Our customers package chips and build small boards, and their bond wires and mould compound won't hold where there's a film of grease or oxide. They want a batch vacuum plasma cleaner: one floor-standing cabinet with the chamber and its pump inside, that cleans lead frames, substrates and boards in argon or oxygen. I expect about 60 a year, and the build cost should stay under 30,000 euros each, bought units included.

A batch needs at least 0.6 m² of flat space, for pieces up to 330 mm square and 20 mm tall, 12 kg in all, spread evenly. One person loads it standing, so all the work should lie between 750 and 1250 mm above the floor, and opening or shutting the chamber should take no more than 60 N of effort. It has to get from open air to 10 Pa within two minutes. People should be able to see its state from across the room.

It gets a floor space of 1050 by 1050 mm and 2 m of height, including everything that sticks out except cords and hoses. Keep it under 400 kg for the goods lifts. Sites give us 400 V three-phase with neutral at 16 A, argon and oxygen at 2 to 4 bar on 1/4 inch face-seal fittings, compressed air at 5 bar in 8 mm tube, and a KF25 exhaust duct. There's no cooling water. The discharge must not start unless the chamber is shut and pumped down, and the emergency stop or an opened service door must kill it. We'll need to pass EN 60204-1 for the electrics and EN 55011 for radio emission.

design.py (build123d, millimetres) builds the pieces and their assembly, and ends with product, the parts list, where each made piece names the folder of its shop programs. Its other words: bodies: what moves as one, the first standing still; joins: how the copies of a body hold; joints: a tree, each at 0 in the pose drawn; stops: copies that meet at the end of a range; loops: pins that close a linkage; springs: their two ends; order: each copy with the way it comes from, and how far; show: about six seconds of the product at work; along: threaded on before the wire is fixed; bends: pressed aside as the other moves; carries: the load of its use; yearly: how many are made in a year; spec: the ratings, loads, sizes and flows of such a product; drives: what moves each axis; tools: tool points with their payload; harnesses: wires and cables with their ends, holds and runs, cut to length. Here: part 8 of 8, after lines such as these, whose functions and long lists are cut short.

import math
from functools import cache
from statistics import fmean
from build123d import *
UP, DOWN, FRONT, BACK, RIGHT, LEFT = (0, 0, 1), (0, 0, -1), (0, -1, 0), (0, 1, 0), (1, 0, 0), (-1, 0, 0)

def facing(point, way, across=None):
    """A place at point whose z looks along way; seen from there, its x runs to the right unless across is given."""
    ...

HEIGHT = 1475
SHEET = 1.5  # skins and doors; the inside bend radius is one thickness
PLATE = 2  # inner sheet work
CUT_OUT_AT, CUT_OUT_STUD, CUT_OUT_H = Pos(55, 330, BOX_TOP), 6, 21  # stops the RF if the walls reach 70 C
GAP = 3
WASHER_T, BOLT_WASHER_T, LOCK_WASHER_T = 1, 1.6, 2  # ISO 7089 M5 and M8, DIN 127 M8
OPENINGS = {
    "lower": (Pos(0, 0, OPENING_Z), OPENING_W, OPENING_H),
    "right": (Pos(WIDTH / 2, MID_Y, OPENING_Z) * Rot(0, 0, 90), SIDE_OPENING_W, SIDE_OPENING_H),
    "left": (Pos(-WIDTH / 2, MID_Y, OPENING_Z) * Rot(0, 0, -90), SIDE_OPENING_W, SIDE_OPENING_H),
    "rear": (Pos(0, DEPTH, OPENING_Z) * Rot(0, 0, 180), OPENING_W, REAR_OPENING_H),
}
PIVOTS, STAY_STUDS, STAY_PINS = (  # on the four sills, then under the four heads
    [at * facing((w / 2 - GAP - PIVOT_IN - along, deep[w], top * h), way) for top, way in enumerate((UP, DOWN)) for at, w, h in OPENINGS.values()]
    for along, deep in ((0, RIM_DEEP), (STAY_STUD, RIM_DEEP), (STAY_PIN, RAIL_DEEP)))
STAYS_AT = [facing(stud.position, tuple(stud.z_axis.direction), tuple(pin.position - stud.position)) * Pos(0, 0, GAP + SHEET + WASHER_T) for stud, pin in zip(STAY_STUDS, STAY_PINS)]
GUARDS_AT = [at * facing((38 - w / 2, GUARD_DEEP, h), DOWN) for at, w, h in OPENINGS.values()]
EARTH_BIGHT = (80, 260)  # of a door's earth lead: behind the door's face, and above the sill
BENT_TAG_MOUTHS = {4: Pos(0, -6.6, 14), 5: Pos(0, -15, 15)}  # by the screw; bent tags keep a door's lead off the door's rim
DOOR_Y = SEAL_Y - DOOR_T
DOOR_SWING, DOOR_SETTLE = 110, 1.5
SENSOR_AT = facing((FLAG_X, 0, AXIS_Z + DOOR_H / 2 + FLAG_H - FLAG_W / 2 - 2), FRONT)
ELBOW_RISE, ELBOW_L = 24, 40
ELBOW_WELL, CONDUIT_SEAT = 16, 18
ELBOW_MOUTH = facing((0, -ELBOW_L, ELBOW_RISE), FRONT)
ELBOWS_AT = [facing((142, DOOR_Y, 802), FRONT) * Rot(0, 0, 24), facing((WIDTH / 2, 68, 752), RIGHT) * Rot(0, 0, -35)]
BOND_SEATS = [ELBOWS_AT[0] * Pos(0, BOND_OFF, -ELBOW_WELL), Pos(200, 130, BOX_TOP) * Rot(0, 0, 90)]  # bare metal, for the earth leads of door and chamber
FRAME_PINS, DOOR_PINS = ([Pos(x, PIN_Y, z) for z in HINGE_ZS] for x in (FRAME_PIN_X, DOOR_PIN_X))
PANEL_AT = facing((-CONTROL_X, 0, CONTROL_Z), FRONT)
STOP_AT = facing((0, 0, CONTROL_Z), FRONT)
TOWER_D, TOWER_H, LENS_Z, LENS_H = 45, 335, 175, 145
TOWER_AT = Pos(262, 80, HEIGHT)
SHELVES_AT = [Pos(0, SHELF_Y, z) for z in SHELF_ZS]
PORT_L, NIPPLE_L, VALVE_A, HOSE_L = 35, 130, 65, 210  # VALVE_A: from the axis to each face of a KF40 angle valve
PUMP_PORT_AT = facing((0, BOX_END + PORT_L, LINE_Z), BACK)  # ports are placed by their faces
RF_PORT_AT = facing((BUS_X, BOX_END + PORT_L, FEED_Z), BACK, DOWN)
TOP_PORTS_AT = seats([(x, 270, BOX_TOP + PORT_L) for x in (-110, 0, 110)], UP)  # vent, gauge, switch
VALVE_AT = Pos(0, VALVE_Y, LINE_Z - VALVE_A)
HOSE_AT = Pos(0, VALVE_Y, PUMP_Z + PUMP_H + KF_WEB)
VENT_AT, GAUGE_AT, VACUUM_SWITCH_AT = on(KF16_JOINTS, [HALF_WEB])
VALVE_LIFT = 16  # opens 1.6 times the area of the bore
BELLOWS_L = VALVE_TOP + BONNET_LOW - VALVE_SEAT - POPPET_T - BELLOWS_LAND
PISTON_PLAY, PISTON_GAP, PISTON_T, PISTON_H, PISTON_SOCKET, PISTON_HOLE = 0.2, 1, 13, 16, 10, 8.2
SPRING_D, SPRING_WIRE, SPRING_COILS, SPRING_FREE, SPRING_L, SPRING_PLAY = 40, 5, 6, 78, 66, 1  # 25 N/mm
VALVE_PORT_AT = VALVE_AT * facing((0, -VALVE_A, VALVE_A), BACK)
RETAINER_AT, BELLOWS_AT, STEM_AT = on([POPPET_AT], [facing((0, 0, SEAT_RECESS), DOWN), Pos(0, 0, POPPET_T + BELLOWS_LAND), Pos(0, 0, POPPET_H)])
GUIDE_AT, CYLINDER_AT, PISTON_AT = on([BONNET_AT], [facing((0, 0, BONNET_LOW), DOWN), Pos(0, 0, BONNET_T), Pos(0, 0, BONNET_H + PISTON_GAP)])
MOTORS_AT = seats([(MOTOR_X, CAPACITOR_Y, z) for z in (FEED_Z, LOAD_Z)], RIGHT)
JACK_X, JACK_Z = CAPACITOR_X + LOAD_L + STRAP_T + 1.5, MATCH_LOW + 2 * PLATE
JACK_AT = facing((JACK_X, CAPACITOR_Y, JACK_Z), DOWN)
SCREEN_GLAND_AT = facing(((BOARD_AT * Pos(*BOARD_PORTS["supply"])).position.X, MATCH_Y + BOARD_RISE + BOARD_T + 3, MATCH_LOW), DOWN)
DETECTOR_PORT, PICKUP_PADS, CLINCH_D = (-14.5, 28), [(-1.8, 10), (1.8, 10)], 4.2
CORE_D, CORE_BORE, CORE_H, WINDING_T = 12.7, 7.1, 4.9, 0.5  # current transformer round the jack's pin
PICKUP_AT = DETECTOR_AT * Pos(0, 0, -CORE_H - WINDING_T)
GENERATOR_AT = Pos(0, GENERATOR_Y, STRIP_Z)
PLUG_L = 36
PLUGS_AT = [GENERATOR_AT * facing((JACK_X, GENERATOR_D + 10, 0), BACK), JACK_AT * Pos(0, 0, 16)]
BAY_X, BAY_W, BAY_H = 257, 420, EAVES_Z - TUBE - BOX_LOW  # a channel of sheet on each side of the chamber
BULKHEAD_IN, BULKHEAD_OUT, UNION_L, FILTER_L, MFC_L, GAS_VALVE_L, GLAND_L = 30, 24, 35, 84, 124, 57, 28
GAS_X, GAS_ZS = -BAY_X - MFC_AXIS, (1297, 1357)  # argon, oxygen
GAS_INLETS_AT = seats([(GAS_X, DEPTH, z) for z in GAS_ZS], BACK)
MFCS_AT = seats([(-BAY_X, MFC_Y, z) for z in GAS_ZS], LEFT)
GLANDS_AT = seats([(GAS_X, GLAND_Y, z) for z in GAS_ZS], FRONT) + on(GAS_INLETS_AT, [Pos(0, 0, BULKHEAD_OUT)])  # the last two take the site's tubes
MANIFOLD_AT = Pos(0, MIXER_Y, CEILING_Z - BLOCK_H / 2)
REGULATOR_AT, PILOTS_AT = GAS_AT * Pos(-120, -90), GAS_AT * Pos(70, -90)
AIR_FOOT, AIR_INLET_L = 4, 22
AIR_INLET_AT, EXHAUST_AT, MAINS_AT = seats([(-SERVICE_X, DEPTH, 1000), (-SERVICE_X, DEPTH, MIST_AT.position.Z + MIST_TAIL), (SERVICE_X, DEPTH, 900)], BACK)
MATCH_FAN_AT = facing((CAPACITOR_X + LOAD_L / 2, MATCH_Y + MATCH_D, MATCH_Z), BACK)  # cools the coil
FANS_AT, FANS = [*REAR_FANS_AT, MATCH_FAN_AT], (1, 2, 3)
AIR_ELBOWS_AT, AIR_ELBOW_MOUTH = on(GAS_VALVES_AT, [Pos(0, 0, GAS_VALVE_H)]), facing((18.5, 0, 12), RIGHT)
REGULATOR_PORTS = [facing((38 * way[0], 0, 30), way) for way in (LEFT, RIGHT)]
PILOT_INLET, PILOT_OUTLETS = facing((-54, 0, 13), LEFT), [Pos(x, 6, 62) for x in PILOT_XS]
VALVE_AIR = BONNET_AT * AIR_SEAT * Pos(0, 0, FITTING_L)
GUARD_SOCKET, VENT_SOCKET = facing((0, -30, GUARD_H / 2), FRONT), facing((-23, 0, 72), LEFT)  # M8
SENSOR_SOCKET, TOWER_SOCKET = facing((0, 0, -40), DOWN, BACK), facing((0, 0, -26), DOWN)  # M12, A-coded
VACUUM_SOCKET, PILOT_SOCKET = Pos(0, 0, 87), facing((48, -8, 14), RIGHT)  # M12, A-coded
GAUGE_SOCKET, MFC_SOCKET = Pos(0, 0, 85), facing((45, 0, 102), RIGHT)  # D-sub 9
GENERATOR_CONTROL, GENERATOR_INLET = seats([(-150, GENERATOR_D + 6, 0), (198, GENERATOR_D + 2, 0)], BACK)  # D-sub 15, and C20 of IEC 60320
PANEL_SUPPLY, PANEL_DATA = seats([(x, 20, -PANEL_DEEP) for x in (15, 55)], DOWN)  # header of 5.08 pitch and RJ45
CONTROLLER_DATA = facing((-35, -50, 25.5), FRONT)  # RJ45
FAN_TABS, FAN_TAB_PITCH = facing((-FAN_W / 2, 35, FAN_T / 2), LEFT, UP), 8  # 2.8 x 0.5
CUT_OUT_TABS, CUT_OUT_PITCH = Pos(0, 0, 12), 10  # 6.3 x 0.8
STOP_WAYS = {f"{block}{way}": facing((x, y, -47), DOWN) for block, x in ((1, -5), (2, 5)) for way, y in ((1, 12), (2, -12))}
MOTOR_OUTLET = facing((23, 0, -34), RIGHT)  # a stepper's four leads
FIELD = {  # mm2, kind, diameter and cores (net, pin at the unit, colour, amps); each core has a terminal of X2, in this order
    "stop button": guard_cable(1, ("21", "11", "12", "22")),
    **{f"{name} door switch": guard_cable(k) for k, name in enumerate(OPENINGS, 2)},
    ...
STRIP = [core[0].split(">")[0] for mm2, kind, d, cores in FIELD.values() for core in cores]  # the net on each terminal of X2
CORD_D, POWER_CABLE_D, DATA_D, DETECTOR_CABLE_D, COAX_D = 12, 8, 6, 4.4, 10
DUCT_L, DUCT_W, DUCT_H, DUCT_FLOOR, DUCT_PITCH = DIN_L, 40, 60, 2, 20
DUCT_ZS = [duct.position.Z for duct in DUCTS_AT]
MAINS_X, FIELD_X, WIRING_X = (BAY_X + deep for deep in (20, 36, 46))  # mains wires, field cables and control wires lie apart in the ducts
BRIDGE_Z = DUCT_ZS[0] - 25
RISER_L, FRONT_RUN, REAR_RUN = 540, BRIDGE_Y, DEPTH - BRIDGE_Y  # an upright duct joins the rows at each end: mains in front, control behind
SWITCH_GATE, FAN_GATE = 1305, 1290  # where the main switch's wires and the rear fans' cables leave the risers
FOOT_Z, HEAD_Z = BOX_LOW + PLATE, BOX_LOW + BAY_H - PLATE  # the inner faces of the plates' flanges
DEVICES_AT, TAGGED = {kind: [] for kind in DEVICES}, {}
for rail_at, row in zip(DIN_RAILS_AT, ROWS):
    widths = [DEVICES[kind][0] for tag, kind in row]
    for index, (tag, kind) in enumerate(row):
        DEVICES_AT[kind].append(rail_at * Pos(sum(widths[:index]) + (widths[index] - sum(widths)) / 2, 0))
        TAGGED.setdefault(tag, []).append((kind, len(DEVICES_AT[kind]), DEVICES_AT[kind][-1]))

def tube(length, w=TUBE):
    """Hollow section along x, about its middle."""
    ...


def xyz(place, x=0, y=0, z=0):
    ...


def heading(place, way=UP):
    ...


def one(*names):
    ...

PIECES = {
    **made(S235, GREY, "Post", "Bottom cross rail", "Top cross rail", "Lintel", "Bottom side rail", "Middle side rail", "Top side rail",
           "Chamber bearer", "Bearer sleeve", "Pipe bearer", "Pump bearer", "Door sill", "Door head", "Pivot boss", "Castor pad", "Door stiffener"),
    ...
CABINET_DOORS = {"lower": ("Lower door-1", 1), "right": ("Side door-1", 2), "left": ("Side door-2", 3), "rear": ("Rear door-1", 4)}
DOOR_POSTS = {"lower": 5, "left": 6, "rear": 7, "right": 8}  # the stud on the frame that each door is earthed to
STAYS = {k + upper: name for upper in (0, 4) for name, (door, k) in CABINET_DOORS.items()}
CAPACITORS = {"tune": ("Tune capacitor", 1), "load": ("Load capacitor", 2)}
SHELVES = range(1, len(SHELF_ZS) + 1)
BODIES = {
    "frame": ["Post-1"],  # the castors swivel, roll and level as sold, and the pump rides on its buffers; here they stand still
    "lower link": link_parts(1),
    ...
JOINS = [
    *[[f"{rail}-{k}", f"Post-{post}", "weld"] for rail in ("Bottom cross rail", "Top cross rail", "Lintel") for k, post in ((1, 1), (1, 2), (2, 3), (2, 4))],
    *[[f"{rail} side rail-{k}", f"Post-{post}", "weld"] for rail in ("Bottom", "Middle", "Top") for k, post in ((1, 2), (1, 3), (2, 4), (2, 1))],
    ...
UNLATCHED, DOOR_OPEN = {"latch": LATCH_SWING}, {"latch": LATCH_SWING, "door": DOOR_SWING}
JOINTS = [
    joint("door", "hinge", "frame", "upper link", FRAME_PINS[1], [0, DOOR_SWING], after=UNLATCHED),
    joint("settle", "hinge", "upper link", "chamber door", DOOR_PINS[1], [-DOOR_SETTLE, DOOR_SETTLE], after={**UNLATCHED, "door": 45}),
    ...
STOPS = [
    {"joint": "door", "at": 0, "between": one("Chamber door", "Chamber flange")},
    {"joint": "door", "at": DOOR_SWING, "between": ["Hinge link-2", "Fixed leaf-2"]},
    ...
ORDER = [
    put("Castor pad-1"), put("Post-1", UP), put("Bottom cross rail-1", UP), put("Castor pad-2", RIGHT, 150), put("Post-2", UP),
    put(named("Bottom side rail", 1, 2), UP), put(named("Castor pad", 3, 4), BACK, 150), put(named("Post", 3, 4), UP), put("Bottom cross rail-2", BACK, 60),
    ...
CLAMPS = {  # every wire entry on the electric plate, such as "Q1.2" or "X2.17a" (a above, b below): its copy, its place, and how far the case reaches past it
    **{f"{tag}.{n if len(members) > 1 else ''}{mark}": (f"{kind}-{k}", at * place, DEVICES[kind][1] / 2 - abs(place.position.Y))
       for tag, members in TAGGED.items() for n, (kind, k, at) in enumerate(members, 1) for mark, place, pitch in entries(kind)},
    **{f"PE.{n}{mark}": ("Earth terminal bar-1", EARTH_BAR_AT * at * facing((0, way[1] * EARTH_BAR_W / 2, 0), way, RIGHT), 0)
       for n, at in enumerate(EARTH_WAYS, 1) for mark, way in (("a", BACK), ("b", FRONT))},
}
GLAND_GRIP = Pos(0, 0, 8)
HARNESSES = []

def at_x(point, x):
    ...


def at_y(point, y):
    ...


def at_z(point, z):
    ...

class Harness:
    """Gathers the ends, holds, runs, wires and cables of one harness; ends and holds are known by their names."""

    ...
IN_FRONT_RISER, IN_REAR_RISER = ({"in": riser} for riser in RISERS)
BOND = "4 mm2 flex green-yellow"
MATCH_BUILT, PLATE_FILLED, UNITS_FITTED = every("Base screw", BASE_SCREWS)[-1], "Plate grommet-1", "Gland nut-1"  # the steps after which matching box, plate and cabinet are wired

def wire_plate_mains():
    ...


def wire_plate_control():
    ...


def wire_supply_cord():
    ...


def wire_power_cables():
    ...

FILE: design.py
def wire_field():
    h = Harness("Field cables", UNITS_FITTED)
    ways = iter(range(1, len(STRIP) + 1))
    for name, (mm2, kind, d, cores) in FIELD.items():
        h.land(name, mm2, kind, d, cores, [f"X2.{next(ways)}a" for core in cores])
    h.cable("green Cat6 screened patch cable", DATA_D, "controller data", "panel data", amps=0.01)
    h.ferrules("stop button", "Stop button contacts-1", STOP_AT, STOP_WAYS)
    for name, (door, k) in CABINET_DOORS.items():
        h.end(f"{name} door switch", f"Door switch-{k}", "M8 4", GUARDS_AT[k - 1] * GUARD_SOCKET)
    h.end("tower", "Tower stem-1", "M12 4", TOWER_AT * TOWER_SOCKET)
    h.end("pilot valves", "Pilot valves-1", "M12 4", PILOTS_AT * PILOT_SOCKET)
    h.end("vent valve", "Vent valve-1", "M8 4", VENT_AT * VENT_SOCKET)
    h.end("panel supply", "Touch panel-1", "pluggable 5.08 3", PANEL_AT * PANEL_SUPPLY)
    h.end("panel data", "Touch panel-1", "RJ45", PANEL_AT * PANEL_DATA)
    h.end("controller data", "Controller-1", "RJ45", DEVICES_AT["Controller"][0] * CONTROLLER_DATA)
    h.end("gauge", "Pirani gauge-1", "D-sub 9", GAUGE_AT * GAUGE_SOCKET)
    for k, gas in enumerate(("argon", "oxygen"), 1):
        h.end(f"{gas} flow controller", f"Flow controller-{k}", "D-sub 9", MFCS_AT[k - 1] * MFC_SOCKET, keyed="hood and controller bear the gas's name, and their jack screws are coded")
    h.end("door sensor", "Door sensor-1", "M12 4", SENSOR_AT * SENSOR_SOCKET, exit=list(RIGHT))  # angled, to clear the gas pipes
    h.end("vacuum switch", "Vacuum switch-1", "M12 4", VACUUM_SWITCH_AT * VACUUM_SOCKET)
    h.end("thermal cutout", "Thermal cutout-1", "spade 6.3", CUT_OUT_AT * CUT_OUT_TABS, pitch=CUT_OUT_PITCH)
    h.end("generator control", "RF generator-1", "D-sub 15", GENERATOR_AT * GENERATOR_CONTROL)
    h.board("match board", "Match board-1", "J1")
    for k, at in zip(FANS, FANS_AT):
        h.end(f"fan {k}", f"Fan frame-{k}", "spade 2.8", at * FAN_TABS, pitch=FAN_TAB_PITCH, **({"after": "Skirt screw-4"} if at is MATCH_FAN_AT else {}))

    # the top duct, from the grommet in front to the rear riser
    front, rear = [FIELD_X, FRONT_RUN, DUCT_ZS[0]], [FIELD_X, REAR_RUN, DUCT_ZS[0]]
    right, left = (h.fork(f"{name} grommet", at_x(front, side * (BAY_X - 12)), RIGHT) for name, side in (("right", 1), ("left", -1)))
    fans, guard = h.fork("fan branch", at_z(rear, FAN_GATE + 25), UP), h.fork("rear door branch", at_z(rear, DUCT_ZS[1] + 15), UP)
    first = h.lay(1, FIELD_X, 1, [right, 81], [rear, fans], shift=DUCT_PITCH)[0]  # the first jackets end well past the bend
    jack = h.at("controller data")
    h.run(right, at_x(front, jack[0]), [jack[0], FRONT_RUN, DUCT_ZS[2]], at_z(jack, DUCT_ZS[2]), "controller data", **IN_FRONT_RISER)
    tower = h.tie("tower", 10)
    h.run(first, 86, tower, 56, "right door switch")
    h.run(tower, 200, [300, 120, 1380], [270, 90, 1350], "tower")  # slack to plug it while the roof is held up

    # the rear wall and the fan of the matching box
    h.run(fans, guard, **IN_REAR_RISER)
    near, far = h.tie("lintel 2", 10), h.tie("lintel 1", 5)
    h.run(fans, at_z(rear, FAN_GATE), at_x(h.at(near), FIELD_X), near, far)
    for tie, fan in ((far, "fan 1"), (near, "fan 2")):
        x = h.at(tie)[0] - 25
        h.run(tie, at_x(h.at(tie), x), at_x(h.at(fan), x - 15), fan)
    h.run(guard, at_z(rear, DUCT_ZS[1] - 10), [FIELD_X, 590, DUCT_ZS[1] - 10], at_y(h.at("rear door switch"), 625), "rear door switch")
    tabs = h.at("fan 3")
    h.run(guard, at_z(rear, tabs[2]), [FIELD_X, 600, tabs[2]], [235, 600, tabs[2]], at_x(tabs, 195), "fan 3", **IN_REAR_RISER)

    # over the bridge, to the front wall and to the chamber's ceiling
    bridge = {k: h.tie(f"bridge {k}", across) for k, across in ((2, 25), (3, 24), (4, 23), (5, 22), (6, 22), (7, 19))}
    h.run(right, 97, bridge[2])
    h.stretch(*bridge.values())
    h.run(bridge[7], 98, left)
    for k, length, name in ((2, 130, "vacuum switch"), (3, 175, "gauge")):
        h.run(bridge[k], length, [h.at(name)[0] + 10, 235, BRIDGE_Z + 25], name)
    h.run(bridge[3], 280, [55, 240, BRIDGE_Z + 10], "thermal cutout")
    h.run(bridge[7], 175, [-190, 235, BRIDGE_Z + 5], "vent valve")
    h.run(bridge[4], 165, [0, 140, BRIDGE_Z + 8], "stop button")
    panel = h.fork("panel branch", [-130, 150, h.at(bridge[6])[2]], BACK)
    h.run(bridge[6], at_x(h.at(bridge[6]), h.at(panel)[0]), panel)
    h.run(panel, 115, "panel supply")
    h.run(panel, 100, "panel data")
    h.run(panel, 225, [-130, 60, h.at("door sensor")[2] + 10], "door sensor")

    # down the gas plate's inner face, to the matching box and the generator
    inner = [h.tie(f"inner {k}", 12) for k in ("top", 1, 2, 3, 4, 5)]
    h.run(bridge[7], 170, inner[0], 185, inner[1])
    h.stretch(*inner[1:])
    gland, plug = h.clip("Screen gland-1", SCREEN_GLAND_AT * GLAND_GRIP), h.at("generator control")
    h.run(inner[-2], at_z(h.at(inner[-2]), 812), at_z(h.at(gland), 812), gland, "match board")
    h.run(inner[-1], 380, [-235, 425, 630], [-195, 520, plug[2]], "generator control")  # it passes under the exhaust hose

    # the gas plate's outer face
    hanger = h.tie("flow controllers", 11.4)
    h.run(left, at_x(front, h.at(hanger)[0]), at_y(h.at(hanger), 255), hanger)
    for name in ("argon flow controller", "oxygen flow controller"):
        h.run(hanger, at_y(h.at(hanger), 305), at_y(h.at(name), 385), name)
    upper, down = [h.tie(f"left top {k}", 4.8) for k in (1, 2)], [h.tie(f"left front {k}", across) for k, across in ((1, 10), (2, 10), (3, 4.8))]
    h.run(left, at_x(front, -285), at_y(h.at(upper[0]), 260), *upper, at_y(h.at(upper[1]), 565), at_x(h.at("left door switch"), -290), "left door switch")
    h.run(left, at_x(front, -285), [-285, FRONT_RUN - 10, GAS_ZS[0] - 5], at_z(h.at(down[0]), 1265), *down)
    h.run(down[1], at_z(h.at(down[1]), h.at("pilot valves")[2]), "pilot valves")
    h.run(down[2], at_z(h.at(down[2]), 820), [-270, 140, 780], [-270, 140, 690], at_y(h.at("lower door switch"), 120), "lower door switch")


def wire_matching_box():
    h = Harness("Pickup leads", "Detector board-1")
    winding = h.end("winding", "Pickup winding-1", "lead", PICKUP_AT * facing((0, CORE_D / 2 + WINDING_T, 1), BACK, RIGHT), pitch=2 * PICKUP_PADS[1][0])
    h.run(winding, 7, h.board("pads", "Detector board-1", "L1", out=list(DOWN)))
    for k, net in enumerate(("CURRENT", "GND"), 1):
        h.wire(net, "0.07 mm2 enamelled brown", 0.15, f"winding.{k}", f"pads.{k}")

    h = Harness("Detector cable", MATCH_BUILT)  # screened, as it passes the coil; its drain wire is crimped with the GND core at the match board
    h.cable("4x0.14 screened white PTFE cable", DETECTOR_CABLE_D, h.board("detector", "Detector board-1", "J2"), h.board("match", "Match board-1", "J2"),
            cores=[[net, f"{k}", f"{k}", colour, amps] for k, (net, colour, amps) in enumerate((("+5V", "red", 0.1), ("GND", "black", 0.1), ("RATIO", "green", 0.001), ("PHASE", "yellow", 0.001)), 1)])
    ties = [h.tie(f"match floor {k}", DETECTOR_CABLE_D) for k in (1, 2)]
    h.run("detector", 52, ties[0])
    h.stretch(*ties)
    h.run(ties[1], 115, [-110, 450, 915], "match")

    for name, (part, k) in CAPACITORS.items():
        h = Harness(f"{name.title()} motor leads", MATCH_BUILT)
        motor = h.end("motor", f"Stepper motor-{k}", "lead", MOTORS_AT[k - 1] * MOTOR_OUTLET, pitch=1.6)
        socket = h.board("match", "Match board-1", f"J{3 + k}", keyed="marked TUNE and LOAD like the sockets; each lies level with its motor")
        h.run(motor, 110, xyz(MOTORS_AT[k - 1], 45, 0, -50), socket, cover="twisted")
        for pin, (net, colour) in enumerate((("A2", "green"), ("A1", "black"), ("B1", "red"), ("B2", "blue")), 1):
            h.wire(f"{name.upper()}_{net}", f"AWG24 {colour}", 1.35, f"motor.{pin}", f"match.{pin}")

    h = Harness("RF cable", "RF plug-2")  # 1000 W in 50 ohms
    generator, match = (h.end(name, copy, "N-type", at * Pos(0, 0, PLUG_L), drawn=f"RF plug-{k}", amps=10)
                        for k, (name, copy, at) in enumerate(zip(("generator", "match"), one("RF generator", "RF jack"), PLUGS_AT), 1))
    h.cable("brown coax RG-393", COAX_D, generator, match, amps=4.5)
    h.run(generator, 428, [JACK_X, 535, 620], [JACK_X, 435, 725], match)


def wire_earth_leads():
    """Studs and their flanges are capped for coating, so that each tag lies on bare metal."""
    def from_bar(h, way):
        copy, place, past = CLAMPS[f"PE.{way}b"]
        bar = h.end("earth bar", copy, "ferrule", place)
        return [bar, at_z(h.at(bar), FOOT_Z + 3)]

    h = Harness("Frame earth", "Earth nut-9")
    start, tie, stud = from_bar(h, 8), h.tie("foot 3", 4.2), h.stud("frame", 9)
    h.run(*start, at_y(h.at(tie), 480), tie, at_y(h.at(tie), 590), at_y(h.at(stud), 655), stud)
    h.wire("PE", BOND, 0, "earth bar.1", "frame.1")

    h = Harness("Chamber door earth", "Keeper screw-2")
    start, ties = from_bar(h, 2), [h.tie(f"foot {k}", 3.7) for k in (2, 1)]
    door = h.end("door", "Bond screw-1", "ring M4", BOND_SEATS[0] * BENT_TAG_MOUTHS[4], drawn="Bent bond tag-1", after="Bond screw-1")
    moving, fixed = (h.clip(f"Conduit elbow-{k}", at * ELBOW_MOUTH * Pos(0, 0, -CONDUIT_SEAT / 2)) for k, at in enumerate(ELBOWS_AT, 1))
    inside = xyz(ELBOWS_AT[1], z=-20)
    h.run(*start, at_y(h.at(ties[0]), h.at(start[0])[1]), *ties, at_y(h.at(ties[1]), 130), at_z(inside, h.at(ties[1])[2]), inside, xyz(ELBOWS_AT[1], z=ELBOW_RISE), fixed)
    h.run(fixed, 430, [460, -30, 675], [350, -85, 650], [220, -85, 695], moving, cover="conduit 12")  # the lower door swings under it
    h.run(moving, at_y(h.at(door), DOOR_Y - ELBOW_RISE), door)
    h.wire("PE", "2.5 mm2 flex green-yellow", 0, "earth bar.1", "door.1")

    for name, (door, k) in CABINET_DOORS.items():  # the lead loops round the hinge
        at, w, high = OPENINGS[name]
        h = Harness(f"{name.title()} door earth", f"Earth nut-{DOOR_POSTS[name]}")
        h.run(h.stud("door", k, after=f"Earth nut-{k}"), 220, xyz(at, w / 2, *EARTH_BIGHT), h.stud("frame", DOOR_POSTS[name]))
        h.wire("PE", BOND, 0, "frame.1", "door.1")

    h = Harness("Roof earth", "Earth nut-10")  # long enough to be fastened while the roof is held up
    h.run(h.stud("frame", 10), 190, [350, 105, 1360], h.stud("roof", 11))
    h.wire("PE", BOND, 0, "frame.1", "roof.1")


def lay_air_tubes():
    def tube(h, size, fittings):
        ends = [h.end(name, copy, "fitting", place) for name, (copy, place) in fittings.items()]
        h.cable("blue PU hose {}x{}".format(*size), size[0], *ends)
        return ends

    wide, narrow = (8, 5.5), (4, 2.5)
    before, behind = (("Air regulator-1", REGULATOR_AT * port) for port in REGULATOR_PORTS)
    outlets = [("Pilot valves-1", PILOTS_AT * port) for port in PILOT_OUTLETS]
    for name, length, start, end in (("Air supply", 198, ("Air inlet-1", AIR_INLET_AT * facing((0, 0, -AIR_INLET_L), DOWN)), before),
                                     ("Regulated air", 101, behind, ("Pilot valves-1", PILOTS_AT * PILOT_INLET))):
        h = Harness(name, UNITS_FITTED)
        tube(h, wide, {"from": start, "to": end})
        h.run("from", length, "to")

    h = Harness("Isolation valve air", UNITS_FITTED)
    tube(h, narrow, {"from": outlets[0], "to": ("Air fitting-1", VALVE_AIR)})
    drop, first, last = (h.tie(f"valve air {k}", narrow[0]) for k in ("drop", 1, 2))
    h.run("from", 170, [-345, 320, 980], drop, 105, first)
    h.stretch(first, last)
    h.run(last, 255, at_x(h.at("to"), -230), "to")

    h = Harness("Gas valve air", UNITS_FITTED)
    tie = h.tie("gas valve air", 2 * narrow[0])
    for k, (gas, length) in enumerate((("argon", 195), ("oxygen", 255)), 1):
        pilot, valve = tube(h, narrow, {f"{gas} pilot": outlets[k], f"{gas} valve": (f"Air elbow-{k}", AIR_ELBOWS_AT[k - 1] * AIR_ELBOW_MOUTH)})
        h.run(pilot, 195, [-345, h.at(pilot)[1], 1050], tie, length, valve)


for lay_out in (wire_matching_box, wire_plate_mains, wire_plate_control, wire_power_cables, wire_supply_cord, wire_field, lay_air_tubes, wire_earth_leads):
    lay_out()

IN_VACUUM = one("Chamber flange", "Chamber bottom", "Chamber ceiling", "Chamber right wall", "Chamber left wall", "Chamber back", "Chamber door", "Window", "Pump port", "RF port",
                "Line tube", "Valve port", "Valve body", "Valve bonnet", "Valve poppet")

product = {
    "name": "Batch vacuum plasma cleaner",
    "yearly": 60,
    "pieces": PIECES,
    "bodies": BODIES,
    "joins": JOINS,
    "joints": JOINTS,
    "loops": [
        {"between": ["lower link", "chamber door"], "at": xyz(DOOR_PINS[0]), "axis": UP},
        *[{"between": [f"stay {k}", "frame"], "type": "slot", "at": xyz(pin, z=GAP + SHEET + WASHER_T + PLATE / 2), "axis": UP, "along": heading(stay, RIGHT)}
          for k, stay, pin in zip(STAYS, STAYS_AT, STAY_PINS)],
    ],
    "stops": STOPS,
    "springs": [
        {"copy": "Valve spring-1", "from": ["poppet", xyz(PISTON_AT, z=PISTON_T)], "to": ["frame", xyz(PISTON_AT, z=PISTON_T + SPRING_L)]},
        {"copy": "Valve bellows-1", "from": ["poppet", xyz(BELLOWS_AT)], "to": ["frame", xyz(BELLOWS_AT, z=BELLOWS_L)]},
    ],
    "bends": [[f"Shelf contact-{k}", f"Shelf-{k}"] for k in SHELVES],
    "drives": [
        {"joint": "isolation valve", "by": one("Valve cylinder", "Valve piston"), "rated": 700, "peak": 1100, "speed": 40, "brake": False},  # 63 mm piston at 5 bar, less spring and seals
        {"joint": "pump", "by": one("Pump motor", "Pump rotor"), "rated": 7.3, "peak": 17, "speed": 8640, "brake": False},
        *[{"joint": name, "by": [f"Stepper motor-{k}", f"Stepper shaft-{k}"], "rated": 0.35, "peak": 0.42, "speed": 720, "brake": False} for name, (part, k) in CAPACITORS.items()],
        *[{"joint": f"fan {k}", "by": [f"Fan frame-{k}", f"Fan rotor-{k}"], "rated": 0.015, "peak": 0.02, "speed": 16200, "brake": False} for k in FANS],
    ],
    "tools": [{"on": f"Shelf-{k}", "at": xyz(SHELVES_AT[k - 1]), "payload_kg": 3} for k in SHELVES],
    "carries": [{"on": [f"Shelf-{k}"], "newtons": 30} for k in SHELVES],
    "harnesses": HARNESSES,
    "order": ORDER,
    "show": [
        {"move": UNLATCHED, "seconds": 0.5},
        {"move": {"door": DOOR_SWING}, "seconds": 1},
        {"move": {"shelf 2": 200, "shelf 3": 160}, "seconds": 0.5},
        {"move": {"shelf 2": 0, "shelf 3": 0}, "seconds": 0.5},
        {"move": {"door": 0}, "seconds": 1},
        {"move": {"latch": 0}, "seconds": 0.5},
        {"move": {"isolation valve": VALVE_LIFT, "pump": 1440, **{f"fan {k}": 1440 for k in FANS}}, "seconds": 0.7, "steady": True},
        {"move": {"tune": 540, "load": -360, "pump": 2880, **{f"fan {k}": 2880 for k in FANS}}, "light": True, "seconds": 1, "steady": True},
        {"move": {"isolation valve": 0, **{f"{name} lock": 90 for name in OPENINGS}}, "seconds": 0.4},
        {"move": {f"{name} door": 100 for name in OPENINGS}, "seconds": 0.7},
    ],
    "spec": {
        "size": [None, None, HEIGHT + TOWER_H],
        "grams": 340000,
        "volts": 400, "watts": 3200, "mbar": 0.1, "range_c": [15, 60],
        "vacuum": IN_VACUUM, "meets": ["O2 plasma", "Ar plasma"],
        "wetted": one("Gas manifold", "Gas flange", "Argon pipe", "Oxygen pipe"),
        "flows": [
            *[{"of": gas, "bar": 3, "in": xyz(inlet, z=GLAND_L - 3), "out": xyz(MANIFOLD_AT), "bore": 4} for gas, inlet in zip(("argon", "oxygen"), GLANDS_AT[2:])],
            {"of": "air", "bar": 1, "in": xyz(PUMP_PORT_AT, z=-PORT_L), "out": xyz(HOSE_AT, z=-15), "bore": 38,
             "open": {"isolation valve": VALVE_LIFT}, "shut": {"isolation valve": 0}},
        ],
        "mates": [
            ["Pump port-1", "KF40 flange", xyz(PUMP_PORT_AT), BACK],
            ["Valve port-1", "KF40 flange", xyz(VALVE_PORT_AT), FRONT],
            ["Valve body-1", "KF40 flange", xyz(VALVE_AT), DOWN],
            ["Hose flange-1", "KF40 flange", xyz(HOSE_AT), DOWN],
            ["RF port-1", "KF25 flange", xyz(RF_PORT_AT), BACK],
            *[[f"Gauge port-{k}", "KF16 flange", xyz(place), UP] for k, place in enumerate(TOP_PORTS_AT, 1)],
            ["Exhaust outlet-1", "KF25 flange", xyz(EXHAUST_AT, z=40), BACK],
            *[[f"Gas inlet-{k}", "face seal 1/4 male", xyz(place, z=BULKHEAD_OUT), BACK] for k, place in enumerate(GAS_INLETS_AT, 1)],
            ["RF jack-1", "N jack", xyz(JACK_AT, z=24), DOWN],
        ],
    },
}
